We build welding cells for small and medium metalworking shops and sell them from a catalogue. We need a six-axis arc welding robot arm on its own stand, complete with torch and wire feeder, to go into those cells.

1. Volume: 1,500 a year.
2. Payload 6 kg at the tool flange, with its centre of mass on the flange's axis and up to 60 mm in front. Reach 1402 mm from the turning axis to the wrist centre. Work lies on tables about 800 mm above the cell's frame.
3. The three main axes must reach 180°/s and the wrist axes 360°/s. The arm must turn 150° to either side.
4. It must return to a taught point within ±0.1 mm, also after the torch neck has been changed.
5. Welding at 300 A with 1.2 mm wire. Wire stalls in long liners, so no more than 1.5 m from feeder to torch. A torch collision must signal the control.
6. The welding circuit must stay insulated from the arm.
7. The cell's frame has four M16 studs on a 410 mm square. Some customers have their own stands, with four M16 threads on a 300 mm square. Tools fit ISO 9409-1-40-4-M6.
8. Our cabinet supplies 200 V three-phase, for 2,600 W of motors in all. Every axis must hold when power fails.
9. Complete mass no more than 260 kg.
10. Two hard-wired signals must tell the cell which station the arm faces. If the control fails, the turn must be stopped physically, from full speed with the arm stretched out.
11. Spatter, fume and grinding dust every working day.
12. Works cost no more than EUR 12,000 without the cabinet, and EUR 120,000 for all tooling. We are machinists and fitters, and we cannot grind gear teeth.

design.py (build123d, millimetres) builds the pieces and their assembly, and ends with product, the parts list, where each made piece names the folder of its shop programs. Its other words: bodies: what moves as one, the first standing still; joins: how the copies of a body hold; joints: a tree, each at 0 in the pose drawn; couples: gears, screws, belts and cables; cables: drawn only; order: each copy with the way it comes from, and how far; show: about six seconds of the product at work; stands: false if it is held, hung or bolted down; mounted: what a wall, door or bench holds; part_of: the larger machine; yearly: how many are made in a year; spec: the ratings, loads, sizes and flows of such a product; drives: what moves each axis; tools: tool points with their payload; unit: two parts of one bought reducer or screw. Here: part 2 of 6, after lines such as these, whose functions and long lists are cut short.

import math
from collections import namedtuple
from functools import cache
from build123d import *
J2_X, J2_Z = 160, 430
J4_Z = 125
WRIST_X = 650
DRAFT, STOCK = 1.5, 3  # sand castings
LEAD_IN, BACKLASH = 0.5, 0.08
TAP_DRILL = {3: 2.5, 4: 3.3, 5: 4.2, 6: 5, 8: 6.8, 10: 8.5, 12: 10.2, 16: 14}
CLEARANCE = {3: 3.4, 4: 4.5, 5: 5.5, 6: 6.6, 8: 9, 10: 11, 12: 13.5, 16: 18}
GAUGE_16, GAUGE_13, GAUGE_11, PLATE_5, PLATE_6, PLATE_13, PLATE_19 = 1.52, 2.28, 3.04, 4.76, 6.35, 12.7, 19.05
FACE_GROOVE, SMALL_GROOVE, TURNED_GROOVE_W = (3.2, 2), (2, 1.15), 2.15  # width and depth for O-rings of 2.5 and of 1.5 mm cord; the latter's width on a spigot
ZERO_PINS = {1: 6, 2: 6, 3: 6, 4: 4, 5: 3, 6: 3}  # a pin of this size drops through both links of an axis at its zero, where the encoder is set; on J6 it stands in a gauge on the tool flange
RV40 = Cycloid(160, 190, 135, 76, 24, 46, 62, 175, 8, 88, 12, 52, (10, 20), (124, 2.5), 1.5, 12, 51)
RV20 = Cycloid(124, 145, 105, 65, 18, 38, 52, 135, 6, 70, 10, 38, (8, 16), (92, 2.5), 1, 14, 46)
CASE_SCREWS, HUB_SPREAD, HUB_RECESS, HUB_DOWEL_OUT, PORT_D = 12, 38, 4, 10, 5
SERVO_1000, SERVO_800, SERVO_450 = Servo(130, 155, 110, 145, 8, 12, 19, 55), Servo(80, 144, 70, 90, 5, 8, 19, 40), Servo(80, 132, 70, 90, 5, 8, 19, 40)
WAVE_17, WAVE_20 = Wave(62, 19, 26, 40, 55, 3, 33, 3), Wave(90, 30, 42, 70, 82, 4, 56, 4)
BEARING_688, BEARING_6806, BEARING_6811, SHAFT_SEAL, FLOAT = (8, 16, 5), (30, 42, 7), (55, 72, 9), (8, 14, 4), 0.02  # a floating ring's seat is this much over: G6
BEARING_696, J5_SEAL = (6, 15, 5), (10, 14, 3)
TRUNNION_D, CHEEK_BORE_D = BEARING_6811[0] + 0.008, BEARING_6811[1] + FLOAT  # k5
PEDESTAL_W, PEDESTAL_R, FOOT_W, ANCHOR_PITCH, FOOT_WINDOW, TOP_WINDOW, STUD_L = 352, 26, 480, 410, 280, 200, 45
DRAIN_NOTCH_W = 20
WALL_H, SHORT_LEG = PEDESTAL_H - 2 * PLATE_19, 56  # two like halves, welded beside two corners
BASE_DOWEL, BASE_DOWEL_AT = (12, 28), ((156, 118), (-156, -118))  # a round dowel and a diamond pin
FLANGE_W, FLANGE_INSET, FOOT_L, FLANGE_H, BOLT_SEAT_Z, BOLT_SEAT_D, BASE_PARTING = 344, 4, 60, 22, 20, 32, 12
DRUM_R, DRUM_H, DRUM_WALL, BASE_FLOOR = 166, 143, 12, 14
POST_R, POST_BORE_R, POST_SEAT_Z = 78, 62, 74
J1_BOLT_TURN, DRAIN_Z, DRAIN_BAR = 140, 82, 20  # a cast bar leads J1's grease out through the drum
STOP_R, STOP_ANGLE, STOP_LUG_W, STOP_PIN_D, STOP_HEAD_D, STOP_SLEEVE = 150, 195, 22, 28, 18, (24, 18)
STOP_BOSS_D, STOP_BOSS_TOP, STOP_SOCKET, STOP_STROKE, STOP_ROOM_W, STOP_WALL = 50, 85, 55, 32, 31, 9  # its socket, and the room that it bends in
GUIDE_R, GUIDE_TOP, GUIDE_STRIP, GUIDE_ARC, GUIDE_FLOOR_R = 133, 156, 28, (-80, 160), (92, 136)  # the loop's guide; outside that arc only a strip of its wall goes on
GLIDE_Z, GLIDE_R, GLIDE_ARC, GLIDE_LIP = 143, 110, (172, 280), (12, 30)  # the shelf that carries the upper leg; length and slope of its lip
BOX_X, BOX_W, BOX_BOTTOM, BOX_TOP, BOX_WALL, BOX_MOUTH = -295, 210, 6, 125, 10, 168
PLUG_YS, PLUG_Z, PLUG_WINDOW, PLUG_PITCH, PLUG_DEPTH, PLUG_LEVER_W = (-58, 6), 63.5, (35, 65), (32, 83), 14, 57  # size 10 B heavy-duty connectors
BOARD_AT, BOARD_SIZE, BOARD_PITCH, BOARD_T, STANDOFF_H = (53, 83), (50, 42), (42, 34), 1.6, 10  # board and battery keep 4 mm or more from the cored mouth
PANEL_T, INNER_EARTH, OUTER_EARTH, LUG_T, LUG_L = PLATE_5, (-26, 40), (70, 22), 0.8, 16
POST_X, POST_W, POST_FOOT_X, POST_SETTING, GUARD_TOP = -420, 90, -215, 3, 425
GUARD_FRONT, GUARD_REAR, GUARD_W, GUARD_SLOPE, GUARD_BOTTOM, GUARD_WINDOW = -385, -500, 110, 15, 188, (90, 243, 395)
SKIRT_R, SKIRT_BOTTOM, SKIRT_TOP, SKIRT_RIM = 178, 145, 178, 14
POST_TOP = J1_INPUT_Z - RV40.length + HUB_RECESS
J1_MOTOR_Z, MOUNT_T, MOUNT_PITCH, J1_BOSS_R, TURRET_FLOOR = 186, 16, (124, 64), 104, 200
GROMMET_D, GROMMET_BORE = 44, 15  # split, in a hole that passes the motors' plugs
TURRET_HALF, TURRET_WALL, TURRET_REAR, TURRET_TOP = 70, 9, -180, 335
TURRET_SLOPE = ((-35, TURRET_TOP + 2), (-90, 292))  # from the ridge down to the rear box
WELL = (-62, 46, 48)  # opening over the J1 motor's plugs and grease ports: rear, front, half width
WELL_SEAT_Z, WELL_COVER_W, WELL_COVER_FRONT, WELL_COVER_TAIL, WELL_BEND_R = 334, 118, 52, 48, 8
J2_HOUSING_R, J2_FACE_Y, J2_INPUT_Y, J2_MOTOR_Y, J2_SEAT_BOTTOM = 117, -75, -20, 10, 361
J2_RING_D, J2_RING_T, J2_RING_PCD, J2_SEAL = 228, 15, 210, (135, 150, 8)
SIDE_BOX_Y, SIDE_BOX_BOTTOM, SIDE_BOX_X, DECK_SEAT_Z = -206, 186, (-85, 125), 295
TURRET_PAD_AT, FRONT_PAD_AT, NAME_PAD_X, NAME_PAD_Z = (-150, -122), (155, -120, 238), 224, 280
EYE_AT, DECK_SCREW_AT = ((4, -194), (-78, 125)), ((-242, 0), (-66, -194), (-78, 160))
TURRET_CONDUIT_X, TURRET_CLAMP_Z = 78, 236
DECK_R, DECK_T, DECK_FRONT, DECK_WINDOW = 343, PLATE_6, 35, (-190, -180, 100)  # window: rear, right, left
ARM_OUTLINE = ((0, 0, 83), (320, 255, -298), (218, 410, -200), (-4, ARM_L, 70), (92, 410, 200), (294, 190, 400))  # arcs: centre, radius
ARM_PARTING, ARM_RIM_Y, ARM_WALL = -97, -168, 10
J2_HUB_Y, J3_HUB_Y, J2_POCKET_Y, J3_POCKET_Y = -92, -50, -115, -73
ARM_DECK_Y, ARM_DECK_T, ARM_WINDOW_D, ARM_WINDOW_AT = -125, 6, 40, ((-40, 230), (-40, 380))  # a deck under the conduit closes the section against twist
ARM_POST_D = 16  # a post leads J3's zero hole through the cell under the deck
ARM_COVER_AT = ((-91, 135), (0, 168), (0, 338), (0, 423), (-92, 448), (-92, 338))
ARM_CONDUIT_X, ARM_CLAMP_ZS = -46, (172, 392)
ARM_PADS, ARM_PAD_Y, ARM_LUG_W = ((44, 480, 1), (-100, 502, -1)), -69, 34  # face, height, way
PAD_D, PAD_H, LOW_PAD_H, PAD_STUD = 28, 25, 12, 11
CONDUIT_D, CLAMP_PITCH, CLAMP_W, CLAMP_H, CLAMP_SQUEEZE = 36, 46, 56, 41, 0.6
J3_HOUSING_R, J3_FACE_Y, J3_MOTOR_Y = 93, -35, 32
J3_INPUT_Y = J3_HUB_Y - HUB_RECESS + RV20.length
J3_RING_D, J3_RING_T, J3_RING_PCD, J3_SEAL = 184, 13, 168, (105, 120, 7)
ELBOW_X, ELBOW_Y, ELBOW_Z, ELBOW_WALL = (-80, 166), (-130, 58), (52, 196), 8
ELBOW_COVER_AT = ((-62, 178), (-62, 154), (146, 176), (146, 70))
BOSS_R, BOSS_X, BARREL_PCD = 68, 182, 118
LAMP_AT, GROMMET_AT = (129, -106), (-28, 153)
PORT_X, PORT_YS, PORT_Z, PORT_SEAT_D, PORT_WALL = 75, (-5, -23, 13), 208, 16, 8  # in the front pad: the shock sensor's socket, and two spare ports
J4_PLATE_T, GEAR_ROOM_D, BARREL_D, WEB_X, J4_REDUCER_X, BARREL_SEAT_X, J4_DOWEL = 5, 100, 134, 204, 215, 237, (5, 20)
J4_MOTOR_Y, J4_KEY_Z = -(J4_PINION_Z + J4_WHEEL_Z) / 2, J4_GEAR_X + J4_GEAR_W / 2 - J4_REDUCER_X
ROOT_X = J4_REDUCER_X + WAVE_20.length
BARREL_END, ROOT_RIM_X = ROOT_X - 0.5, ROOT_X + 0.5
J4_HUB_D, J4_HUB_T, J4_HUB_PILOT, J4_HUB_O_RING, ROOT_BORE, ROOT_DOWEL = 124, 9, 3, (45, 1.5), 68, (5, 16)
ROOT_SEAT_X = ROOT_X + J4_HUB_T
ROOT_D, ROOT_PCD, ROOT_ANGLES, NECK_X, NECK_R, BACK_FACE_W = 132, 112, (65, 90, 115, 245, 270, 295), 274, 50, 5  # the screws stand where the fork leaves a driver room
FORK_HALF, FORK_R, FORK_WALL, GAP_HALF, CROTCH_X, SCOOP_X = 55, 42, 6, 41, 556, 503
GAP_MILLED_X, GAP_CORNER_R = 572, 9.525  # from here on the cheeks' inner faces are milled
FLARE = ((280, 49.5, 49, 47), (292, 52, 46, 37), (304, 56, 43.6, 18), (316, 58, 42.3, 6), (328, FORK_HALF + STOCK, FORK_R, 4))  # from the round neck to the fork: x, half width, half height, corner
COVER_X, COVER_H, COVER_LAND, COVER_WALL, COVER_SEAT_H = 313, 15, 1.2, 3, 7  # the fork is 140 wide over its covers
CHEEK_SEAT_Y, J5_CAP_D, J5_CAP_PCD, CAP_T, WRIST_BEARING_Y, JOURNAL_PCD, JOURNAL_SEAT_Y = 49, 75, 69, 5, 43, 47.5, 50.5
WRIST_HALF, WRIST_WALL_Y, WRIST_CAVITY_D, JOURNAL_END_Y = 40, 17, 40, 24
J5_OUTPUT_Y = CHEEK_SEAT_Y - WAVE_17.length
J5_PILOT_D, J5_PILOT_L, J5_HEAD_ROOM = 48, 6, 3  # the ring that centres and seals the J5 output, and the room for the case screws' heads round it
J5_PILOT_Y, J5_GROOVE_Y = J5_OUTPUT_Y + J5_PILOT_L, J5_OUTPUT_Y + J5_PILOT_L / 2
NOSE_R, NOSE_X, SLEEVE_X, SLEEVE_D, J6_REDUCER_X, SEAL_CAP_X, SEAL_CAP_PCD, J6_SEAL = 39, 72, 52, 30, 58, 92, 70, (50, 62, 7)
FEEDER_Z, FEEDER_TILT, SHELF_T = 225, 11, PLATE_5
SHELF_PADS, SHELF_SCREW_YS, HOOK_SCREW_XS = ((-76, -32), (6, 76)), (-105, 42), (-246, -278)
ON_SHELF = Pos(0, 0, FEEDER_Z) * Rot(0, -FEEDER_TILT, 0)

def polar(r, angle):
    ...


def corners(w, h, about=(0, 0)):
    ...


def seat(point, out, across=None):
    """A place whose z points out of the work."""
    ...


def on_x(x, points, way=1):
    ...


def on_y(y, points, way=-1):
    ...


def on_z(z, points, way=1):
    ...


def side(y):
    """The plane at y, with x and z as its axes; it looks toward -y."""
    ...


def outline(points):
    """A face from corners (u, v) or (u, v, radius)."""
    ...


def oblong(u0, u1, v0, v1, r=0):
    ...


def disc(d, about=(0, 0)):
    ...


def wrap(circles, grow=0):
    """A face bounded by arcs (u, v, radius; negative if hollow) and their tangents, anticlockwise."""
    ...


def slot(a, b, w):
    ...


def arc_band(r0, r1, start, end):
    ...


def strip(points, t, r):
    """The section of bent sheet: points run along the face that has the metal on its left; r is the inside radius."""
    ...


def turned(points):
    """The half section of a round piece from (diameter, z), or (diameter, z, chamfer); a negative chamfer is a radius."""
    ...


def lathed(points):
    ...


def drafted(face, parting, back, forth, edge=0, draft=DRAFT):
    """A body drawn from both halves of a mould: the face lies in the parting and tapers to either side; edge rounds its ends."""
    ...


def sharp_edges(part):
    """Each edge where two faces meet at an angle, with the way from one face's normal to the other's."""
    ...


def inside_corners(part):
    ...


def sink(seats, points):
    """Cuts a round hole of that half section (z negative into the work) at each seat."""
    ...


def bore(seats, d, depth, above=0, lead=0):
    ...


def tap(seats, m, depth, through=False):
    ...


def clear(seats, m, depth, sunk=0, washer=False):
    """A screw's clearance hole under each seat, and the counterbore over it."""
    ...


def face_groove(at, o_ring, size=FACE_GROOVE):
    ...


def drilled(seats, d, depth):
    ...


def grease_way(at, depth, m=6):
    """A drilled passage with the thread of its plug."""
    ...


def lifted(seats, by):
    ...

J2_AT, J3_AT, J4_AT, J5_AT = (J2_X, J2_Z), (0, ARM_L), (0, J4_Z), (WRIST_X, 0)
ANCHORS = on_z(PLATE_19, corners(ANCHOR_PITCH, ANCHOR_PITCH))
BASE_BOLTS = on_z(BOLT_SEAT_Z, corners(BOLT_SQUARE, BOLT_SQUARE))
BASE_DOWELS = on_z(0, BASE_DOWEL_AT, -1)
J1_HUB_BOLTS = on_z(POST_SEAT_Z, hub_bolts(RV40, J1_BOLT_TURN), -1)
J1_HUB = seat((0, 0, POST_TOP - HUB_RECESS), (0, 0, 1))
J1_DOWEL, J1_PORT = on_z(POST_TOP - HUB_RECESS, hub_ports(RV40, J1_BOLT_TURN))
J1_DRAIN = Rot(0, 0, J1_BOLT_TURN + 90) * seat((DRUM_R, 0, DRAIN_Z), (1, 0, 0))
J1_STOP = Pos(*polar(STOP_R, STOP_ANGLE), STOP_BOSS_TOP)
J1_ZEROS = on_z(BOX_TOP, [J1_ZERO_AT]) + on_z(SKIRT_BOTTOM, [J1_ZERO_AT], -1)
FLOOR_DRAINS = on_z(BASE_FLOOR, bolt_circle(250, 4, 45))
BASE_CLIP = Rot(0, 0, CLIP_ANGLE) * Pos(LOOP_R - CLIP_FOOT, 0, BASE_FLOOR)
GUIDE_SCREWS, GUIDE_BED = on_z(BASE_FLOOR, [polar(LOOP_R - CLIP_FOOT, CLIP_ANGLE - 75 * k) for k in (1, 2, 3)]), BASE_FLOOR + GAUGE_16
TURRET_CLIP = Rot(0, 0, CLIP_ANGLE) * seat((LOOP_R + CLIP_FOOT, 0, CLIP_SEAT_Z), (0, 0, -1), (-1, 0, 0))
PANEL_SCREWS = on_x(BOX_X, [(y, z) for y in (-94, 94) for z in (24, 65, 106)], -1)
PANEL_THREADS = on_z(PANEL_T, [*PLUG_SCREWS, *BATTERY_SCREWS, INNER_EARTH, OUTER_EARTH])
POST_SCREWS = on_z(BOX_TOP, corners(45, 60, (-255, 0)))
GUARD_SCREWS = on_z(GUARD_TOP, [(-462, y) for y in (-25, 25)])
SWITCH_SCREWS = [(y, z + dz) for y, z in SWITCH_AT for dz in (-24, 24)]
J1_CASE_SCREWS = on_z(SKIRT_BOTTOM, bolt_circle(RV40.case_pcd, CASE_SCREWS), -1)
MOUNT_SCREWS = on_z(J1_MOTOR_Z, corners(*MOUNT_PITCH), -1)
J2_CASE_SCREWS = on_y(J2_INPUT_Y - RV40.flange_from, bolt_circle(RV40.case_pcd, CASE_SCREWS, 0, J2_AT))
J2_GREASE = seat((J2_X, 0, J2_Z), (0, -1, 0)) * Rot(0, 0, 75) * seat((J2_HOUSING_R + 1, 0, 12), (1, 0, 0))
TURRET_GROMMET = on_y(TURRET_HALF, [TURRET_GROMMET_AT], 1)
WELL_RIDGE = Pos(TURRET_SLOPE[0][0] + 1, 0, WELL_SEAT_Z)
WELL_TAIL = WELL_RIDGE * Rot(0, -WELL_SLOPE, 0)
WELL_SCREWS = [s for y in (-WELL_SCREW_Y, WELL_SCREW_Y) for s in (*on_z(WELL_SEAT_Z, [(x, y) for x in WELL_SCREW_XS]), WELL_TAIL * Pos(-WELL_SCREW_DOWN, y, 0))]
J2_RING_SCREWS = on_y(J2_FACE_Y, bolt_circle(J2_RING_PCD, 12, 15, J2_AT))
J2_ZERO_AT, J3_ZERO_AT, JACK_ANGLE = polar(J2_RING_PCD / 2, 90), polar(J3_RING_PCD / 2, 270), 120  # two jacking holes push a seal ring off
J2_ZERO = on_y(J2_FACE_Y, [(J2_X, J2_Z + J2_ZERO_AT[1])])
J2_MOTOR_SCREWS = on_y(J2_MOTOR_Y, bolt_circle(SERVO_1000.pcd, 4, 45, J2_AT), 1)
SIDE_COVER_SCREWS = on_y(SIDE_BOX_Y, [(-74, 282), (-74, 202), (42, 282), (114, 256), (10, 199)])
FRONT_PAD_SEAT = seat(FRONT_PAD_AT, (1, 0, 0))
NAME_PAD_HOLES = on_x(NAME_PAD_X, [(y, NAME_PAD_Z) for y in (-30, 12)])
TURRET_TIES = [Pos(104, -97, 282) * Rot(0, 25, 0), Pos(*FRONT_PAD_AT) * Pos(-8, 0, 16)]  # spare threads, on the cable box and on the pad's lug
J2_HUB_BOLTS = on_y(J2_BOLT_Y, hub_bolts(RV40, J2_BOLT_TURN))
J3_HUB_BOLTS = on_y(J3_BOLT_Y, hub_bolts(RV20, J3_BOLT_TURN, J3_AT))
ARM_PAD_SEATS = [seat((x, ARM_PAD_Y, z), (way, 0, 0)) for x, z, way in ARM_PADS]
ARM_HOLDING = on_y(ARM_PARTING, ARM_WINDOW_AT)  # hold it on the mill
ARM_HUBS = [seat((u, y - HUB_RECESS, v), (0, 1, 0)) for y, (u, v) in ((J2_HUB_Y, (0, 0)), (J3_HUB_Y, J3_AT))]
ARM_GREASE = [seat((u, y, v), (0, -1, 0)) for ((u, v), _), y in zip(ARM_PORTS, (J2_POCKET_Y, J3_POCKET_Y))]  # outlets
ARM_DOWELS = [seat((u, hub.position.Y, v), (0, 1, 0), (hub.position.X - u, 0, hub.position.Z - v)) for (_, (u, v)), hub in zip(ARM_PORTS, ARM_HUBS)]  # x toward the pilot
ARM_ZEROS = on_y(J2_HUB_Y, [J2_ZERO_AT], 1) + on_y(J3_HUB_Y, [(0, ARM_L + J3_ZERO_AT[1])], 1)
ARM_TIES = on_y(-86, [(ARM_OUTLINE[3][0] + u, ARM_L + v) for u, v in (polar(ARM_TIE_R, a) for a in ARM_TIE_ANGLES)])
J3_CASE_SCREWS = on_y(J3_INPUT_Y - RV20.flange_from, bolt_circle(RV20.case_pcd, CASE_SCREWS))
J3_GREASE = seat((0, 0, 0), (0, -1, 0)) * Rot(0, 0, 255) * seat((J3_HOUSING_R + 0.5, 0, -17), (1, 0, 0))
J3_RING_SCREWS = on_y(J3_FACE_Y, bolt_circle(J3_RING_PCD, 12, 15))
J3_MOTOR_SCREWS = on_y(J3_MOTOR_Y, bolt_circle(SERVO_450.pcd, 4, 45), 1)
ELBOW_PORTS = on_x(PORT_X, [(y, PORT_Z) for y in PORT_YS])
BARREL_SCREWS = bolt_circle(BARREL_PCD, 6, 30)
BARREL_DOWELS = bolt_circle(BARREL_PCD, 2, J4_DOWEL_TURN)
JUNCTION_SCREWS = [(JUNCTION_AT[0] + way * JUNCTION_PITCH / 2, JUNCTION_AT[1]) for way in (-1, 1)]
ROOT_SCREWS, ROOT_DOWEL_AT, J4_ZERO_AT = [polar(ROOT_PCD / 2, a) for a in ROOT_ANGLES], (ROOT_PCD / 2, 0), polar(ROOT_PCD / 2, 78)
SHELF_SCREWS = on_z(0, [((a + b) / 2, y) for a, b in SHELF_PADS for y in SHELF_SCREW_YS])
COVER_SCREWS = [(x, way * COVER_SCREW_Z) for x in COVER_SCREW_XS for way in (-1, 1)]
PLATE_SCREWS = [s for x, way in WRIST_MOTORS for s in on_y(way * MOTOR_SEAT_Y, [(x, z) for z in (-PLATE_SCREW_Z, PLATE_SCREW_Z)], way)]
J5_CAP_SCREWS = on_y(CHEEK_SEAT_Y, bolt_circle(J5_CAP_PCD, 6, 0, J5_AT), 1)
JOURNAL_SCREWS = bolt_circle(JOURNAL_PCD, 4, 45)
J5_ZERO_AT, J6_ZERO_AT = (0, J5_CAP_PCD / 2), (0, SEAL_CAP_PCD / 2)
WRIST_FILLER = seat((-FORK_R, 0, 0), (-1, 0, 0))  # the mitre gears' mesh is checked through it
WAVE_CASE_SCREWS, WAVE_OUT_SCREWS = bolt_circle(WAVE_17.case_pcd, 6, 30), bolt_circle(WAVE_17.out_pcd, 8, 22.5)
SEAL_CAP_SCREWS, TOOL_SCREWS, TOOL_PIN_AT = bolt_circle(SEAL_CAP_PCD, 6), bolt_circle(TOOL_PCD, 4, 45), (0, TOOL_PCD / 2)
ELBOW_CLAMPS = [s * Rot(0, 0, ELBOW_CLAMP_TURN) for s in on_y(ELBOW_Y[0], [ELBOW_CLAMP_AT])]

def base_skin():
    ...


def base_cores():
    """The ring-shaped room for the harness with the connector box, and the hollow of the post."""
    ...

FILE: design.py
@cache
def make_base():
    with BuildPart() as part:
        add(base_skin())
        add(base_cores(), mode=Mode.SUBTRACT)
        split(bisect_by=Plane.XY, keep=Keep.TOP)
        split(bisect_by=Plane.XY.offset(DRUM_H), keep=Keep.BOTTOM)
        split(bisect_by=Plane.YZ.offset(BOX_X), keep=Keep.TOP)
        extrude(Plane.XY.offset(BOX_TOP) * oblong(BOX_X - 5, POST_FOOT_X + 10, -BOX_W, BOX_W), 5, mode=Mode.SUBTRACT)
        bore(on_z(POST_TOP + 10, [(0, 0)]), 2 * POST_R + 10, 10)
        bore(on_z(POST_TOP, [(0, 0)]), RV40.shaft, HUB_RECESS, lead=LEAD_IN)
        sink(BASE_BOLTS, [(0, 5), (BOLT_SEAT_D, 5), (BOLT_SEAT_D, 0), (CLEARANCE[16], 0), (CLEARANCE[16], -BOLT_SEAT_Z), (0, -BOLT_SEAT_Z)])
        clear(J1_HUB_BOLTS, 12, POST_TOP - POST_SEAT_Z, 5)
        face_groove(J1_HUB, RV40.o_ring)
        bore([J1_DOWEL], RV40.dowel[0], HUB_DOWEL_OUT + 1)
        bore([J1_PORT], PORT_D, J1_PORT.position.Z - DRAIN_Z)
        grease_way(J1_DRAIN, DRUM_R - RV40.port_r + 2, 10)
        bore([J1_STOP], STOP_PIN_D, STOP_SOCKET, lead=1)
        bore(BASE_DOWELS, BASE_DOWEL[0], BASE_DOWEL[1] / 2 + 1)
        bore(J1_ZEROS[:1], ZERO_PINS[1], 6, above=6)
        bore(FLOOR_DRAINS, 7, BASE_FLOOR)
        tap([BASE_CLIP, *GUIDE_SCREWS], 5, BASE_FLOOR, through=True)
        tap(PANEL_SCREWS, 5, 10)
        tap(POST_SCREWS, 8, BOX_WALL + 6, through=True)
    return part.part


def side_box_outline(wall):
    (rear, front), low, high = SIDE_BOX_X, SIDE_BOX_BOTTOM + wall, DECK_SEAT_Z - wall + (STOCK + 1) * (wall < 0)
    return outline([(rear + wall, low, 12), (78 - wall / 2, low, 14), (front - wall, 228 + wall / 3, 14), (front - wall, 270 - wall / 2, 10),
                    (62 - wall / 3, high, 14), (rear + wall, high, 8)])


@cache
def turret_skin():
    x, z, r, pad, (pad_x, pad_y, pad_z) = J2_X, J2_Z, J2_HOUSING_R, DECK_SEAT_Z + 2 * STOCK, FRONT_PAD_AT
    profile = [(TURRET_REAR + 14, 160, 13), (164, 160, 13), (172, 206, 40), (221, 250, 40), (221, 318, 40), (252, 358, 14), (x, z, 14), (72, 385, 14),
               (62, TURRET_TOP + 2, 12), *((*p, 30) for p in TURRET_SLOPE), (TURRET_REAR, 292, 18), (TURRET_REAR, 200, 40)]
    with BuildPart() as part:
        # skirt, with stock under it that tapers for the draw
        revolve(turned([(0, SKIRT_BOTTOM - 10), (2 * SKIRT_R, SKIRT_BOTTOM - 10), (2 * SKIRT_R, SKIRT_TOP, -9), (200, SKIRT_TOP + 16), (0, SKIRT_TOP + 16)]), Axis.Z)
        extrude(Plane.YZ * outline([(-200, 100), (200, 100), (200, SKIRT_BOTTOM - 1.5), (0, SKIRT_BOTTOM - 5.5), (-200, SKIRT_BOTTOM - 1.5)]), 200,
                both=True, mode=Mode.SUBTRACT)
        add(turret_body(outline(profile)))
        # barrel of J2
        with Locations(seat((x, 0, z), (0, -1, 0))):
            add(lathed([(0, -J2_MOTOR_Y - STOCK), (2 * r - 34, -J2_MOTOR_Y - STOCK, -6), (2 * r + 2, 0), (2 * r - 2, STOCK - J2_FACE_Y), (0, STOCK - J2_FACE_Y)]))
        # cable box on the right, lugs for the deck and the rear stop pad, boss for the name plate, lug for the front stop pad
        add(drafted(side_box_outline(-4), side(0), 0, STOCK - SIDE_BOX_Y, draft=1.1))
        add(drafted(outline([(-98, pad, 8), (-98, 270, 10), (-78, 250, 10), (-58, 270, 10), (-58, pad, 8)]), side(0), 176, 0, 3, 1.1))
        add(drafted(outline([(-170, pad, 7), (-170, 272, 10), (-150, 254, 10), (-130, 272, 10), (-130, pad, 7)]), side(0), 0, 142, 3, 1.1))
        add(drafted(outline([(-256, pad - 2, 5), (-256, 272, 8), (-165, 225, 5), (-165, pad - 2, 5)]), side(0), 14, 14, 3))
        add(drafted(oblong(200, NAME_PAD_X, NAME_PAD_Z - 15, NAME_PAD_Z + 15, 4), side(0), 28, 46, 2))
        fillet(part.edges(Select.NEW), 4)
        add(drafted(oblong(100, pad_x + STOCK + 2, pad_z - 18, pad_z + 18, 6), side(0), 0, 17 - pad_y, 3, 1.1))
    return part.part


def turret_body(profile):
    """The column and the rear box as one body; its left side sweeps in under the J2 motor."""
    with BuildPart() as part:
        add(drafted(profile, side(0), TURRET_HALF, TURRET_HALF, 10))
        sweep_in = outline([(J2_MOTOR_Y - 2, 480), (J2_MOTOR_Y - 2, 358, 22), (54, 338, 24), (62, 235, 100), (TURRET_HALF + 6, 195), (120, 195), (120, 480)])
        extrude(Plane.YZ.offset(WELL[1] + 9) * sweep_in, 250, mode=Mode.SUBTRACT)
    return part.part


def well_section(t, more=0):
    """The cover lies on the turret's top, and follows it over the ridge."""
    ridge, tail = WELL_RIDGE.position, (WELL_TAIL * Pos(-WELL_COVER_TAIL - more, 0, 0)).position
    return side(0) * strip([(tail.X, tail.Z), (ridge.X, ridge.Z), (WELL_COVER_FRONT + more, ridge.Z)], t, WELL_BEND_R)


@cache
def turret_cores():
    """One core hollows the body from the J1 bore to the cable box, one the barrel of J2."""
    w, half, (rear, front, well) = TURRET_WALL, TURRET_HALF - TURRET_WALL, WELL
    with BuildPart() as room:
        inside = [(TURRET_REAR + w + 2, TURRET_FLOOR, 20), (front + 2, TURRET_FLOOR), (front + 2, TURRET_TOP - w), (-31, TURRET_TOP - w, 20), (-86, 292 - w - 2, 30),
                  (TURRET_REAR + w + 2, 292 - w - 2, 10)]
        extrude(side(0) * outline(inside), half, both=True)
        extrude(side(45) * outline([(0, TURRET_FLOOR), (152, TURRET_FLOOR, 20), (208, 256, 30), (208, 312, 10), (0, 312)]), 45 + half)
        extrude(side(0) * side_box_outline(w + 2), -SIDE_BOX_Y + 30)
        extrude(Plane.XY.offset(TURRET_FLOOR) * oblong(rear, front, -well, well, 12), TURRET_TOP + 26 - TURRET_FLOOR)
        extrude(well_section(10, 1.5), WELL_COVER_W / 2 + 1.5, both=True)  # the cover's seat
        ring, boss = 2 * (SKIRT_R - SKIRT_RIM), 2 * J1_BOSS_R
        revolve(turned([(0, 112), (ring + 2, 112), (ring, 167, -6), (boss + 2, 178, -6), (boss, SKIRT_BOTTOM - 8), (RV40.body - 2 * STOCK, SKIRT_BOTTOM - 8),
                        (RV40.body - 2 * STOCK, J1_MOTOR_Z - STOCK), (118, J1_MOTOR_Z - STOCK), (118, TURRET_FLOOR + 5), (0, TURRET_FLOOR + 5)]), Axis.Z)
        lug = oblong(STOP_R - STOP_SLEEVE[0] / 2, SKIRT_R, -STOP_LUG_W / 2, STOP_LUG_W / 2, 3)
        extrude(Pos(0, 0, SKIRT_BOTTOM - STOCK) * Rot(0, 0, STOP_ANGLE - 180) * lug, SKIRT_TOP - SKIRT_BOTTOM + STOCK, mode=Mode.SUBTRACT)
        extrude(Plane.XY.offset(160) * slot((-130, -25), (-130, 25), 46), 50)
        extrude(side(SIDE_BOX_Y - 28) * oblong(TURRET_CONDUIT_X - 21, TURRET_CONDUIT_X + 25, 245, 312, 4), -68)
        for s in SIDE_COVER_SCREWS:
            add(s * Solid.make_cylinder(10, 34, Plane((0, 0, -30))), mode=Mode.SUBTRACT)
        extrude([Pos(0, 0, TURRET_FLOOR - 5) * disc(18, p) for p in corners(*MOUNT_PITCH)], 9, (0, 0, 1), mode=Mode.SUBTRACT)
        for u, v in (EYE_AT[0], DECK_SCREW_AT[1]):
            extrude(Plane.XY.offset(DECK_SEAT_Z - 28) * oblong(u - 12, u + 12, SIDE_BOX_Y - STOCK - 1, v + 12, 3), 30, mode=Mode.SUBTRACT)
    with BuildPart() as barrel:
        rough, step = 2 * STOCK, -J2_INPUT_Y + RV40.flange_from + STOCK
        add(seat((J2_X, 0, J2_Z), (0, -1, 0)) * lathed([(0, -40), (SERVO_1000.pilot - rough, -40), (SERVO_1000.pilot - rough, 6), (RV40.body - 2 * rough, 6, -4),
            (RV40.body - rough, step), (RV40.flange - rough, step), (RV40.flange - rough, 30 - J2_FACE_Y), (0, 30 - J2_FACE_Y)]))
        add([s * Solid.make_cylinder(10, 16, Plane((0, 0, -25))) for s in J2_MOTOR_SCREWS], mode=Mode.SUBTRACT)  # bosses keep the screws out of the grease
    return room.part, barrel.part


def reducer_seat(face, reducer, depth):
    """The two bores that take a reducer's case: its flange lies at that depth under the face."""
    bore(face, reducer.flange + 2, depth)
    bore(lifted(face, -depth), reducer.body, reducer.flange_from + 2, lead=1)


@cache
def make_turret():
    with BuildPart() as part:
        add(turret_skin())
        add(turret_cores(), mode=Mode.SUBTRACT)
        split(bisect_by=Plane.XY.offset(SKIRT_BOTTOM), keep=Keep.TOP)
        split(bisect_by=side(SIDE_BOX_Y), keep=Keep.BOTTOM)
        bore(on_z(SKIRT_BOTTOM, [(0, 0)], -1), RV40.body, J1_MOTOR_Z - SKIRT_BOTTOM, lead=1)
        tap(J1_CASE_SCREWS, 8, 20)
        bore(lifted([TURRET_CLIP], 8), 25, 8)
        tap([TURRET_CLIP], 5, 10)
        tap(MOUNT_SCREWS, 5, 8)
        bore(TURRET_GROMMET, GROMMET_D, TURRET_WALL + 1)
        bore(J1_ZEROS[1:], ZERO_PINS[1], SKIRT_TOP - SKIRT_BOTTOM + 5)
        # J2: faces, bores and screws
        face, back = on_y(J2_FACE_Y, [J2_AT]), on_y(J2_MOTOR_Y, [J2_AT], 1)
        bore(lifted(face, 10), 2 * J2_HOUSING_R + 8, 10)
        extrude(side(J2_MOTOR_Y) * oblong(J2_X - 135, J2_X + 135, J2_SEAT_BOTTOM, J2_Z + 135), -10, mode=Mode.SUBTRACT)
        reducer_seat(face, RV40, J2_INPUT_Y - RV40.flange_from - J2_FACE_Y)
        bore(back, SERVO_1000.pilot, 20, lead=1)
        tap(J2_CASE_SCREWS, 8, 20)
        tap(J2_RING_SCREWS, 5, 12)
        bore(J2_ZERO, ZERO_PINS[2], 10)
        tap(J2_MOTOR_SCREWS, 8, 15)
        grease_way(J2_GREASE, J2_HOUSING_R - RV40.body / 2 + 10)
        # seats of the deck and the pad
        for region in deck_seats():
            extrude(Plane.XY.offset(DECK_SEAT_Z) * oblong(*region, 9.5), 15, mode=Mode.SUBTRACT)
        tap(on_z(DECK_SEAT_Z, EYE_AT), 10, 15)
        tap(on_z(DECK_SEAT_Z, [*DECK_SCREW_AT, TURRET_PAD_AT]), 8, 14)
        tap(SIDE_COVER_SCREWS, 5, 10)
        tap(WELL_SCREWS, 4, TURRET_WALL, through=True)
        tap(NAME_PAD_HOLES, 6, 7)
        tap(TURRET_TIES, 5, 5)
        add(FRONT_PAD_SEAT * Solid.make_box(40, 44, 2 * STOCK, Plane((-22, -22, 0))), mode=Mode.SUBTRACT)
        tap([FRONT_PAD_SEAT], 8, PAD_STUD + 2)
    return part.part


def deck_seats():
    return (-100, DECK_FRONT + 10, SIDE_BOX_Y - 12, -165), (-105, -50, 90, 188), (-260, -185, -25, 25), (-178, -122, -150, -100)


@cache
def arm_skin():
    inner = [(J2_HUB_Y + STOCK, -100), (J2_HUB_Y + STOCK, 118, 30), (-76, 150, 30), (-68, 425, 80), (J3_HUB_Y + STOCK, 480, 60), (J3_HUB_Y + STOCK, 680)]
    rim = [(-86, 680), (-86, 560, 60), (ARM_RIM_Y - 2, 474, 30), (ARM_RIM_Y - 2, 106, 30), (-123, 25, 80), (-123, -100)]
    with BuildPart() as part:
        add(drafted(wrap(ARM_OUTLINE), side(ARM_PARTING), 60, 80))
        extrude(Plane.YZ * outline(inner + rim), 150, both=True, mode=Mode.INTERSECT)
        fillet([e for e, _ in sharp_edges(part)], 4)
        for x, z, way in ARM_PADS:
            lug = oblong(*sorted((x + way * STOCK, x - way * 24)), z - ARM_LUG_W / 2, z + ARM_LUG_W / 2, 5)
            add(drafted(lug, side(ARM_PARTING), -54 - ARM_PARTING, 6, 3))
        fillet(inside_corners(part), 4)
    return part.part


@cache
def arm_cores():
    """The channel for the conduit, open to the right, and the closed cell under its deck, which hangs on it by two windows."""
    out, under = ARM_RIM_Y - 22, ARM_DECK_Y + ARM_DECK_T
    channel = [(J2_POCKET_Y, -100), (J2_POCKET_Y, 78, 40), (ARM_DECK_Y, 112, 40), (ARM_DECK_Y, 468, 30), (J3_POCKET_Y, 526, 12), (J3_POCKET_Y, 680), (out, 680), (out, -100)]
    cell = [(-103, 120, 5), (-85, 165, 40), (-77, 440, 60), (-68, 480, 30), (-66, 521, 5), (under, 464, 20), (under, 120, 5)]
    with BuildPart() as part:
        for section in (channel, cell):
            with BuildPart() as room:
                extrude(side(ARM_RIM_Y - 24) * wrap(ARM_OUTLINE, -ARM_WALL - 1), -135, taper=1)
                extrude(Plane.YZ * outline(section), 150, both=True, mode=Mode.INTERSECT)
                fillet([e for e, _ in sharp_edges(room) if e.center().Y > ARM_RIM_Y], 4)
                if section is cell:
                    bore(ARM_ZEROS[1:], ARM_POST_D, J3_HUB_Y - ARM_DECK_Y)
        extrude([side(ARM_DECK_Y - 1) * disc(ARM_WINDOW_D, p) for p in ARM_WINDOW_AT], -ARM_DECK_T - 2)
        for x, z in ARM_COVER_AT:
            extrude(side(ARM_RIM_Y - 3) * slot((x, z), (x + math.copysign(40, x - ARM_CONDUIT_X), z), 15), -110, mode=Mode.SUBTRACT)
    return (part.part,)


@cache
def make_lower_arm():
    with BuildPart() as part:
        add(arm_skin())
        add(arm_cores(), mode=Mode.SUBTRACT)
        split(bisect_by=side(ARM_RIM_Y), keep=Keep.BOTTOM)
        for y, at, reducer, d in ((J2_HUB_Y, (0, 0), RV40, J2_RING_D + 12), (J3_HUB_Y, J3_AT, RV20, J3_RING_D + 36)):
            bore(lifted(on_y(y, [at], 1), 30), d, 30)
            bore(on_y(y, [at], 1), reducer.shaft, HUB_RECESS, lead=LEAD_IN)
        for hub, dowel, reducer in zip(ARM_HUBS, ARM_DOWELS, (RV40, RV20)):
            face_groove(hub, reducer.o_ring)
            bore([dowel], reducer.dowel[0], HUB_DOWEL_OUT + 1)
        clear(J2_HUB_BOLTS, 12, 15, 15, washer=True)
        clear(J3_HUB_BOLTS, 10, 15, 15, washer=True)
        bore(ARM_ZEROS[:1], ZERO_PINS[2], J2_HUB_Y - ARM_DECK_Y + 2)
        bore(ARM_ZEROS[1:], ZERO_PINS[3], J3_HUB_Y - ARM_DECK_Y - 15)
        tap(ARM_TIES, 4, 8)
        tap(on_y(ARM_RIM_Y, ARM_COVER_AT), 5, 10)
        tap(ARM_GREASE, 6, 24, through=True)
        bore(ARM_HOLDING, 6, 35)
        for s in ARM_PAD_SEATS:
            add(s * Solid.make_box(70, ARM_LUG_W + 4, 2 * STOCK, Plane((-35, -ARM_LUG_W / 2 - 2, 0))), mode=Mode.SUBTRACT)
        tap(ARM_PAD_SEATS, 8, PAD_STUD + 2)
        drilled(ARM_PAD_SEATS[1:], TAP_DRILL[8], 21)
    return part.part


def on_shelf(x, z):
    p = (ON_SHELF * Pos(x, 0, z)).position
    return p.X, p.Z


@cache
def elbow_skin():
    (rear, front), (right, left), (low, high), r = ELBOW_X, ELBOW_Y, ELBOW_Z, J3_HOUSING_R
    (a, b), (c, d) = SHELF_PADS
    top = STOCK + 1 - SHELF_T
    box = [(rear, 143, 12), (74, low, 30), (front, low, 16), (front, high, 16), (on_shelf(d, top)[0] + 2, high, 4), (*on_shelf(d, top), 4), (*on_shelf(c, top), 4),
           (on_shelf(c, top)[0], high, 4), (on_shelf(b, top)[0], high, 4), (*on_shelf(b, top), 4), (rear, on_shelf(a - 4, top)[1], 5)]
    with BuildPart() as part:
        add(drafted(outline(box), side(0), left, STOCK - right, draft=1.1))
        fillet(part.faces().sort_by(Axis.Y)[-1].edges(), 2)
        web = outline([(-72, 0), (84, 0), (92, low + 1, 30), (140, low + 1), (140, 150), (-72, 150)])
        add(drafted(web, side(0), 26, -J3_FACE_Y - 2, 4))
        fillet(part.edges(Select.NEW), 5)
        with Locations(seat((0, 0, 0), (0, -1, 0))):
            add(lathed([(0, -J3_MOTOR_Y - STOCK), (2 * r - 50, -J3_MOTOR_Y - STOCK), (2 * r, -22, -8), (2 * r + 1.2, 0),
                        (2 * r - 0.8, STOCK - J3_FACE_Y), (0, STOCK - J3_FACE_Y)]))
        # boss of J4, with stock that tapers for the draw
        with BuildPart() as boss:
            extrude(Plane.YZ.offset(front - 22) * disc(2 * BOSS_R, J4_AT), 50)
            extrude(Plane.XY * outline([(BOSS_X + 2, -80), (BOSS_X + 4, 0), (BOSS_X + 2, 80), (220, 80), (220, -80)]), 220, mode=Mode.SUBTRACT)
    return part.part


@cache
def elbow_cores():
    """The room for the J4 motor and the plugs, with the relief over the J3 hub; and the bore of J3."""
    (rear, front), (right, left), (low, high), w = ELBOW_X, ELBOW_Y, ELBOW_Z, ELBOW_WALL + 2
    room = outline([(rear + w, 149, 4), (-20, 118, 30), (40, 100, 40), (88, low + w, 20), (front - w - 2, low + w, 10),
                    (front - w - 2, high - w, 10), (rear + w, high - w, 6)])
    with BuildPart() as box:
        extrude(side(left - ELBOW_WALL) * room, left - ELBOW_WALL - right + 30)
        extrude(side(left - 12) * outline([(16, 180), (70, 180), (*on_shelf(SHELF_PADS[1][1] - 10, -22), 4),
                                           (*on_shelf(SHELF_PADS[1][0] + 10, -22), 4)]), left - right - 24)
        extrude(side(J3_FACE_Y - STOCK - 1) * disc(J3_RING_D + 6), -right + J3_FACE_Y + 24)
        add(ELBOW_CLAMPS[0] * Solid.make_box(CLAMP_W + 8, 50, CLAMP_H + 30, Plane((-CLAMP_W / 2 - 4, -30, -CLAMP_H - 4))))
        extrude(Plane.YZ.offset(front - 30) * disc(92, J4_AT), 75)
        extrude(Plane.YZ.offset(front - 30) * outline([(0, J4_Z - 22), (0, J4_Z + 22), (J4_MOTOR_Y - 22, J4_Z + 22, 4), (J4_MOTOR_Y - 27, J4_Z + 6, 8),
            (J4_MOTOR_Y - 27, J4_Z - 6, 8), (J4_MOTOR_Y - 22, J4_Z - 22, 4)]), 75)
        for x, z in ELBOW_COVER_AT:
            extrude(side(right - STOCK - 1) * slot((x, z), (x + math.copysign(20, x), z), 16), -26, mode=Mode.SUBTRACT)
    with BuildPart() as barrel:
        rough, step = 2 * STOCK, RV20.flange_from - J3_INPUT_Y + STOCK
        add(seat((0, 0, 0), (0, -1, 0)) * lathed([(0, -60), (SERVO_450.pilot - rough, -60), (SERVO_450.pilot - rough, 1 - J3_INPUT_Y),
                                                  (RV20.body - rough, 1 - J3_INPUT_Y), (RV20.body - rough, step), (RV20.flange - rough, step),
                                                  (RV20.flange - rough, 5 - J3_FACE_Y), (0, 5 - J3_FACE_Y)]))
    return (box.part + barrel.part,)

@cache
def make_elbow_housing():
    with BuildPart() as part:
        add(elbow_skin())
        add(elbow_cores(), mode=Mode.SUBTRACT)
        split(bisect_by=side(ELBOW_Y[0]), keep=Keep.BOTTOM)
        split(bisect_by=Plane.YZ.offset(BOSS_X), keep=Keep.BOTTOM)
        split(bisect_by=Plane(ON_SHELF * Pos(0, 0, -SHELF_T)), keep=Keep.BOTTOM)
        face, back = on_y(J3_FACE_Y, [(0, 0)]), on_y(J3_MOTOR_Y, [(0, 0)], 1)
        bore(lifted(face, 8), J3_RING_D + 4, 8)
        bore(lifted(back, 40), 2 * J3_HOUSING_R - 44, 40)
        reducer_seat(face, RV20, J3_INPUT_Y - RV20.flange_from - J3_FACE_Y)
        bore(back, SERVO_450.pilot, 20, lead=1)
        grease_way(J3_GREASE, J3_HOUSING_R - SERVO_450.pilot / 2 + 2)
        tap(J3_CASE_SCREWS, 6, 15)
        tap(J3_RING_SCREWS, 4, 10)
        tap(J3_MOTOR_SCREWS, 5, 10)
        tap(on_y(ELBOW_Y[0], ELBOW_COVER_AT), 5, 10)
        tap(on_x(BOSS_X, [(u, v + J4_Z) for u, v in BARREL_SCREWS]), 5, 12)
        bore(on_x(BOSS_X, [(u, v + J4_Z) for u, v in BARREL_DOWELS]), J4_DOWEL[0], 8)
        bore(on_y(J3_FACE_Y, [J3_ZERO_AT]), ZERO_PINS[3], 10)
        tap(on_y(ELBOW_Y[1], JUNCTION_SCREWS, 1), 4, ELBOW_WALL, through=True)
        tap([ON_SHELF * s for s in lifted(SHELF_SCREWS, -SHELF_T)], 6, 10)
        bore(lifted(on_z(ELBOW_Z[1] - 4, [LAMP_AT]), 5), 30, 5)
        tap(on_z(ELBOW_Z[1] - 4, [LAMP_AT]), 12, 12, through=True)
        bore(lifted(ELBOW_PORTS, 5), PORT_SEAT_D, 5)
        tap(ELBOW_PORTS, 12, PORT_WALL + 4, through=True)
        bore(on_y(ELBOW_Y[1], [GROMMET_AT], 1), GROMMET_D, ELBOW_WALL + 1)
    return part.part


def fork_gap(z):
    """The plan of the gap between the cheeks at that height, as cast: it opens toward the elbow in a scoop."""
    rise = max(abs(z) - 8, 0) / (FORK_R + 1 - 8)
    x, half, r = CROTCH_X + (SCOOP_X - CROTCH_X) * rise - 0.03 * min(abs(z), 8), GAP_HALF - STOCK + abs(z) * math.tan(math.radians(DRAFT)), 24 + 13 * rise
    return Plane.XY.offset(z) * outline([(x, -half, r), (WRIST_X + 60, -half), (WRIST_X + 60, half), (x, half, r)])


def fork_section(x, half, high, r):
    lean = half - high * math.tan(math.radians(DRAFT))
    return Plane.YZ.offset(x) * outline([(half, 0), (lean, high, r), (-lean, high, r), (-half, 0), (-lean, -high, r), (lean, -high, r)])


@cache
def forearm_skin():
    with BuildPart() as part:
        extrude(fork_section(*FLARE[-1]), WRIST_X, (1, 0, 0))
        extrude(side(0) * slot((NECK_X, 0), J5_AT, 2 * FORK_R + 1), FORK_HALF + 10, both=True, mode=Mode.INTERSECT)
        loft([fork_section(*row) for row in FLARE])
        add(Rot(0, 90, 0) * lathed([(0, ROOT_RIM_X - STOCK - 3), (ROOT_D, ROOT_RIM_X - STOCK), (ROOT_D, NECK_X + 2), (2 * NECK_R, NECK_X + STOCK),
                                    (2 * NECK_R, FLARE[0][0] + 1), (2 * NECK_R - 12, FLARE[0][0] + 4), (0, FLARE[0][0] + 4)]))
        loft([fork_gap(z) for z in (-FORK_R - 1, -8, 0, 8, FORK_R + 1)], ruled=True, mode=Mode.SUBTRACT)
    return part.part


@cache
def forearm_cores():
    """The motors' room, open to both sides and through the root; and the bores of the cheeks."""
    inside = FORK_R - FORK_WALL
    with BuildPart() as part:
        room = outline([(COVER_X + 6, -inside, 8), (SCOOP_X - 6, -inside, 12), (CROTCH_X - 9, -6, 6), (CROTCH_X - 9, 6, 6),
                        (SCOOP_X - 6, inside, 12), (COVER_X + 6, inside, 8)])
        extrude(side(0) * room, FORK_HALF + 25, both=True)
        cup, floor = J4_HUB_D - 2 * STOCK, ROOT_SEAT_X - STOCK
        add(Rot(0, 90, 0) * lathed([(0, ROOT_X - 30), (cup, ROOT_X - 30), (cup, floor, -2), (ROOT_BORE, floor), (ROOT_BORE, COVER_X + 20), (0, COVER_X + 20)]))
        for x, z in COVER_SCREWS[:4]:
            for y, depth in ((-FORK_HALF - STOCK - 1, -20), (FORK_HALF + STOCK + 1, 20)):
                extrude(side(y) * slot((x, z), (x, z * 1.3), 12), depth, mode=Mode.SUBTRACT)
        for s in PLATE_SCREWS:
            x, y, z = s.position
            extrude(side(y + math.copysign(2, y)) * slot((x, z), (x, z * 1.4), 12), math.copysign(22, y), mode=Mode.SUBTRACT)
        extrude(side(0) * disc(WAVE_17.d - 2 * STOCK, J5_AT), FORK_HALF + 25, both=True)
    return tuple(part.solids())


@cache
def make_forearm():
    with BuildPart() as part:
        add(forearm_skin())
        add(forearm_cores(), mode=Mode.SUBTRACT)
        for way in (1, -1):
            extrude(side(way * FORK_HALF) * oblong(FLARE[0][0], WRIST_X + 60, -60, 60), -10 * way, mode=Mode.SUBTRACT)
        # root: the cup that takes the hub, and the back face under the screws' heads
        split(bisect_by=Plane.YZ.offset(ROOT_RIM_X), keep=Keep.TOP)
        bore(on_x(ROOT_RIM_X, [(0, 0)], -1), J4_HUB_D, ROOT_SEAT_X - ROOT_RIM_X, lead=LEAD_IN)
        extrude(Plane.YZ.offset(NECK_X) * disc(ROOT_D + 2).cut(disc(2 * NECK_R + 1)), BACK_FACE_W, (1, 0, 0), mode=Mode.SUBTRACT)
        clear(on_x(NECK_X, ROOT_SCREWS), 5, NECK_X - ROOT_SEAT_X)
        bore(on_x(NECK_X, [ROOT_DOWEL_AT]), ROOT_DOWEL[0], NECK_X - ROOT_SEAT_X)
        bore(on_x(NECK_X, [J4_ZERO_AT]), ZERO_PINS[4], NECK_X - ROOT_SEAT_X)
        # cheeks: milled inside, bored in line
        extrude(oblong(GAP_MILLED_X, WRIST_X + 60, -GAP_HALF, GAP_HALF, GAP_CORNER_R), FORK_R + 1, both=True, mode=Mode.SUBTRACT)
        bore(on_y(FORK_HALF, [J5_AT], 1), J5_CAP_D + 1, FORK_HALF - CHEEK_SEAT_Y, lead=LEAD_IN)
        bore(on_y(CHEEK_SEAT_Y, [J5_AT], 1), WAVE_17.d, CHEEK_SEAT_Y - GAP_HALF + 1, lead=LEAD_IN)
        bore(on_y(-FORK_HALF, [J5_AT]), CHEEK_BORE_D, FORK_HALF - GAP_HALF + 1, lead=LEAD_IN)
        bore(on_y(CHEEK_SEAT_Y, [(WRIST_X, J5_ZERO_AT[1])], 1), ZERO_PINS[5], CHEEK_SEAT_Y - GAP_HALF + 1)
        tap([s for way in (1, -1) for s in on_y(way * FORK_HALF, COVER_SCREWS, way)], 4, 8)
        tap(J5_CAP_SCREWS, 3, 9, through=True)
        for s in PLATE_SCREWS:
            add(s * Solid.extrude(slot((-6, 0), (6, 0), 13), (0, 0, 4)), mode=Mode.SUBTRACT)
        tap(PLATE_SCREWS, 4, 9)
    return part.part


def cover_plan(inset):
    r, rear = FORK_R - 1 - inset, COVER_X - WRIST_X + inset
    return outline([(rear, -r, 10 - inset), (r, -r, r), (r, r, r), (rear, r, 10 - inset)])


@cache
def fork_cover_hollow():
    with BuildPart() as part:
        extrude(cover_plan(COVER_WALL), COVER_H - COVER_WALL, taper=10)
        fillet(part.faces().sort_by(Axis.Z)[-1].edges(), 4)
        for x, z in COVER_SCREWS:
            boss = drafted(slot((x - WRIST_X, z), (x - WRIST_X, z * 1.5), 13), Plane.XY.offset(COVER_H), COVER_H + 1, 0, draft=4)
            add(boss, mode=Mode.SUBTRACT)
    return part.part


@cache
def make_fork_cover():
    """Die cast, and set on with liquid gasket against fume; its face lies on z = 0, and the wrist's axis at the origin."""
    with BuildPart() as part:
        extrude(cover_plan(0), COVER_LAND, taper=1)
        extrude(part.faces().sort_by(Axis.Z)[-1], COVER_H - COVER_LAND, taper=10)
        fillet(part.faces().sort_by(Axis.Z)[-1].edges(), 7)
        add(fork_cover_hollow(), mode=Mode.SUBTRACT)
        sink(on_z(COVER_SEAT_H, [(x - WRIST_X, z) for x, z in COVER_SCREWS]), [(0, 10), (8.6, 10), (8, 0), (4.8, 0), (CLEARANCE[4], -COVER_SEAT_H), (0, -COVER_SEAT_H)])
    return part.part


@cache
def wrist_skin():
    half, end = WRIST_HALF + STOCK, NOSE_X + STOCK
    with BuildPart() as part:
        extrude(side(0) * disc(2 * FORK_R), half + 2, both=True)
        add(Rot(0, 90, 0) * lathed([(0, 0), (2 * NOSE_R, 0), (2 * NOSE_R, end + 2), (0, end + 2)]))
        fillet(inside_corners(part), 5)
        add(drafted(oblong(-60, end, -half, half), Plane.XY, 45, 45), mode=Mode.INTERSECT)
    return part.part


@cache
def wrist_cores():
    with BuildPart() as part:
        extrude(side(WRIST_WALL_Y - STOCK) * disc(WRIST_CAVITY_D - 2 * STOCK), WRIST_HALF + 42)
        extrude(side(J5_PILOT_Y + STOCK) * disc(WAVE_17.d - 2 * STOCK), -42)
        extrude(Plane.YZ * disc(SLEEVE_D - 2 * STOCK), SLEEVE_X + STOCK)
        extrude(Plane.YZ.offset(SLEEVE_X + STOCK) * disc(WAVE_17.d - 2 * STOCK), 42)
    return tuple(part.solids())


@cache
def make_wrist_body():
    left, right, nose = on_y(WRIST_HALF, [(0, 0)], 1), on_y(-WRIST_HALF, [(0, 0)]), on_x(NOSE_X, [(0, 0)])
    with BuildPart() as part:
        add(wrist_skin())
        add(wrist_cores(), mode=Mode.SUBTRACT)
        extrude(Plane.XY * oblong(-60, NOSE_X, -WRIST_HALF, WRIST_HALF), 50, both=True, mode=Mode.INTERSECT)
        pilot, (w, deep) = on_y(J5_PILOT_Y, [(0, 0)], 1), SMALL_GROOVE
        bore(left, WAVE_17.d + 1, WRIST_HALF - J5_PILOT_Y)
        sink(pilot, [(J5_PILOT_D, 0), (WAVE_17.d + 1, 0), (WAVE_17.d + 1, -J5_HEAD_ROOM), (J5_PILOT_D, -J5_HEAD_ROOM)])
        bore(pilot, WAVE_17.out_d, J5_PILOT_L, lead=LEAD_IN)
        bore(on_y(J5_GROOVE_Y + w / 2, [(0, 0)], 1), WAVE_17.out_d + 2 * deep, w)
        bore(on_y(J5_OUTPUT_Y, [(0, 0)], 1), BEARING_696[1] + FLOAT, J5_OUTPUT_Y - WRIST_WALL_Y + 1, lead=LEAD_IN)
        bore(on_y(WRIST_HALF, [J5_ZERO_AT], 1), ZERO_PINS[5], 6)
        bore(right, WRIST_CAVITY_D, WRIST_HALF + WRIST_WALL_Y, lead=LEAD_IN)
        tap(on_y(-WRIST_HALF, JOURNAL_SCREWS), 3, 8)
        clear(on_y(WRIST_WALL_Y, WAVE_OUT_SCREWS), 3, J5_OUTPUT_Y - WRIST_WALL_Y)
        bore(nose, WAVE_17.d, NOSE_X - SLEEVE_X, lead=0.3)
        bore(nose, SLEEVE_D, NOSE_X - 12)
        tap(on_x(SLEEVE_X, WAVE_CASE_SCREWS), 3, 11)
        tap(on_x(NOSE_X, SEAL_CAP_SCREWS), 3, 8)
        bore(on_x(NOSE_X, [J6_ZERO_AT]), ZERO_PINS[6], 6)
        grease_way(WRIST_FILLER, FORK_R - WRIST_CAVITY_D / 2 + 2, 8)
    return part.part


# ================================================================ plate and sheet
def plate(face, t, holes=(), plane=Plane.XY):
    """Within a part: a flat blank with its round holes, given as (diameter, places)."""
    extrude(plane * face.cut(*[disc(d, p) for d, places in holes for p in places]) if holes else plane * face, t, plane.z_dir)


def flat(seats, plane=Plane.XY):
    """The places of seats, seen on a plane."""
    return [(p.X, p.Y) for p in (plane.to_local_coords(s.position) for s in seats)]


def square(w, r):
    return oblong(-w / 2, w / 2, -w / 2, w / 2, r)


@cache
def make_foot_plate():
    with BuildPart() as part:
        plate(square(FOOT_W, 20).cut(square(FOOT_WINDOW, 30)), PLATE_19, [(CLEARANCE[16], flat(ANCHORS))])
    return part.part


@cache
def make_pedestal_wall():
    w = PEDESTAL_W / 2
    with BuildPart() as part:
        extrude(strip([(w, w - SHORT_LEG), (w, w), (-w, w), (-w, SHORT_LEG - w)], PLATE_6, PEDESTAL_R - PLATE_6), WALL_H)
    return part.part


@cache
def make_top_plate():
    with BuildPart() as part:
        with BuildSketch():
            add(square(PEDESTAL_W, PEDESTAL_R))
            Circle(TOP_WINDOW / 2, mode=Mode.SUBTRACT)
            add([slot((0, 0), p, DRAIN_NOTCH_W) for p in flat(FLOOR_DRAINS)], mode=Mode.SUBTRACT)  # the window runs out under the base's drains
        extrude(amount=PLATE_19)
        bore(on_z(PLATE_19, BASE_DOWEL_AT), BASE_DOWEL[0], PLATE_19)
        tap(on_z(PLATE_19, flat(BASE_BOLTS)), 16, PLATE_19, through=True)
    return part.part


@cache
def make_guide_floor():
    """Foot of the loop's guide, and the bed of its lower leg."""
    with BuildPart() as part:
        drains = [p for p in flat(FLOOR_DRAINS) if max(p) > 0]
        plate(arc_band(*GUIDE_FLOOR_R, *GUIDE_ARC), GAUGE_16, [(CLEARANCE[5], flat([BASE_CLIP, *GUIDE_SCREWS])), (9, drains)])
    return part.part


@cache
def make_guide_wall():
    """Parts the greased loop from the casting and from the stop; the window passes the harness, the stop's boss and the drain bar."""
    (start, end), high = GUIDE_ARC, GUIDE_TOP - GUIDE_BED
    with BuildPart() as part:
        plate(disc(2 * (GUIDE_R + GAUGE_16)), high, [(2 * GUIDE_R, [(0, 0)])])
        extrude(arc_band(*GUIDE_FLOOR_R, end - start, 360), high - GUIDE_STRIP, mode=Mode.SUBTRACT)
    return part.part


@cache
def make_guide_shelf():
    """Carries the loop's upper leg where that is long; the leg runs on over the lip; z = 0 is its top."""
    with BuildPart() as part:
        extrude(arc_band(GLIDE_R, GUIDE_R, 0, GLIDE_ARC[1] - GLIDE_ARC[0]), -GAUGE_16)
        u, v = polar(GLIDE_LIP[0], GLIDE_LIP[1])
        extrude(Plane.YZ.offset(GLIDE_R) * strip([(0, 0), (-4, 0), (-4 - u, -v)], GAUGE_16, 4), GUIDE_R - GLIDE_R - 3, (1, 0, 0))
    return part.part


@cache
def make_well_cover():
    """Set on with liquid gasket, it keeps spatter and dust from the J1 motor and the harness."""
    with BuildPart() as part:
        extrude(well_section(GAUGE_16), WELL_COVER_W / 2, both=True)
        clear(lifted(WELL_SCREWS, GAUGE_16), 4, GAUGE_16)
    return part.part


@cache
def make_connector_panel():
    """Seen from inside the base."""
    with BuildPart() as part:
        windows = [outline([(*p, 2) for p in corners(*PLUG_WINDOW, (y, PLUG_Z))]) for y in PLUG_YS]
        blank = oblong(2 - BOX_W / 2, BOX_W / 2 - 2, BOX_BOTTOM + 6, BOX_TOP - 3, 5).cut(*windows)
        plate(blank, PANEL_T, [(CLEARANCE[5], flat(PANEL_SCREWS, Plane.YZ)), (TAP_DRILL[5], corners(*BOARD_PITCH, BOARD_AT))])
        tap(PANEL_THREADS, 4, PANEL_T, through=True)
    return part.part


@cache
def make_battery_board():
    """Joins the battery, or a fresh one on the spare socket, to the six encoders."""
    with BuildPart() as part:
        plate(outline([(*p, 2) for p in corners(*BOARD_SIZE)]), BOARD_T, [(3.2, corners(*BOARD_PITCH))])
    return part.part


@cache
def make_switch_post():
    top, back = GUARD_TOP - GAUGE_13, POST_X - PLATE_6
    with BuildPart() as part:
        extrude(side(0) * strip([(GUARD_REAR + 18, top - PLATE_6), (back, top - PLATE_6), (back, BOX_TOP), (POST_FOOT_X, BOX_TOP)], PLATE_6, 8), POST_W / 2, both=True)
        slots = [s * slot((-POST_SETTING, 0), (POST_SETTING, 0), CLEARANCE[8]) for s in POST_SCREWS]  # they set the switches' gap
        extrude(slots, PLATE_6, (0, 0, 1), mode=Mode.SUBTRACT)
        clear(on_x(back, SWITCH_SCREWS, -1), 5, PLATE_6)
        tap(lifted(GUARD_SCREWS, -GAUGE_13), 5, PLATE_6, through=True)
    return part.part


def guard_half_width(z):
    return GUARD_W / 2 + (GUARD_TOP - GAUGE_13 - z) * math.tan(math.radians(GUARD_SLOPE))
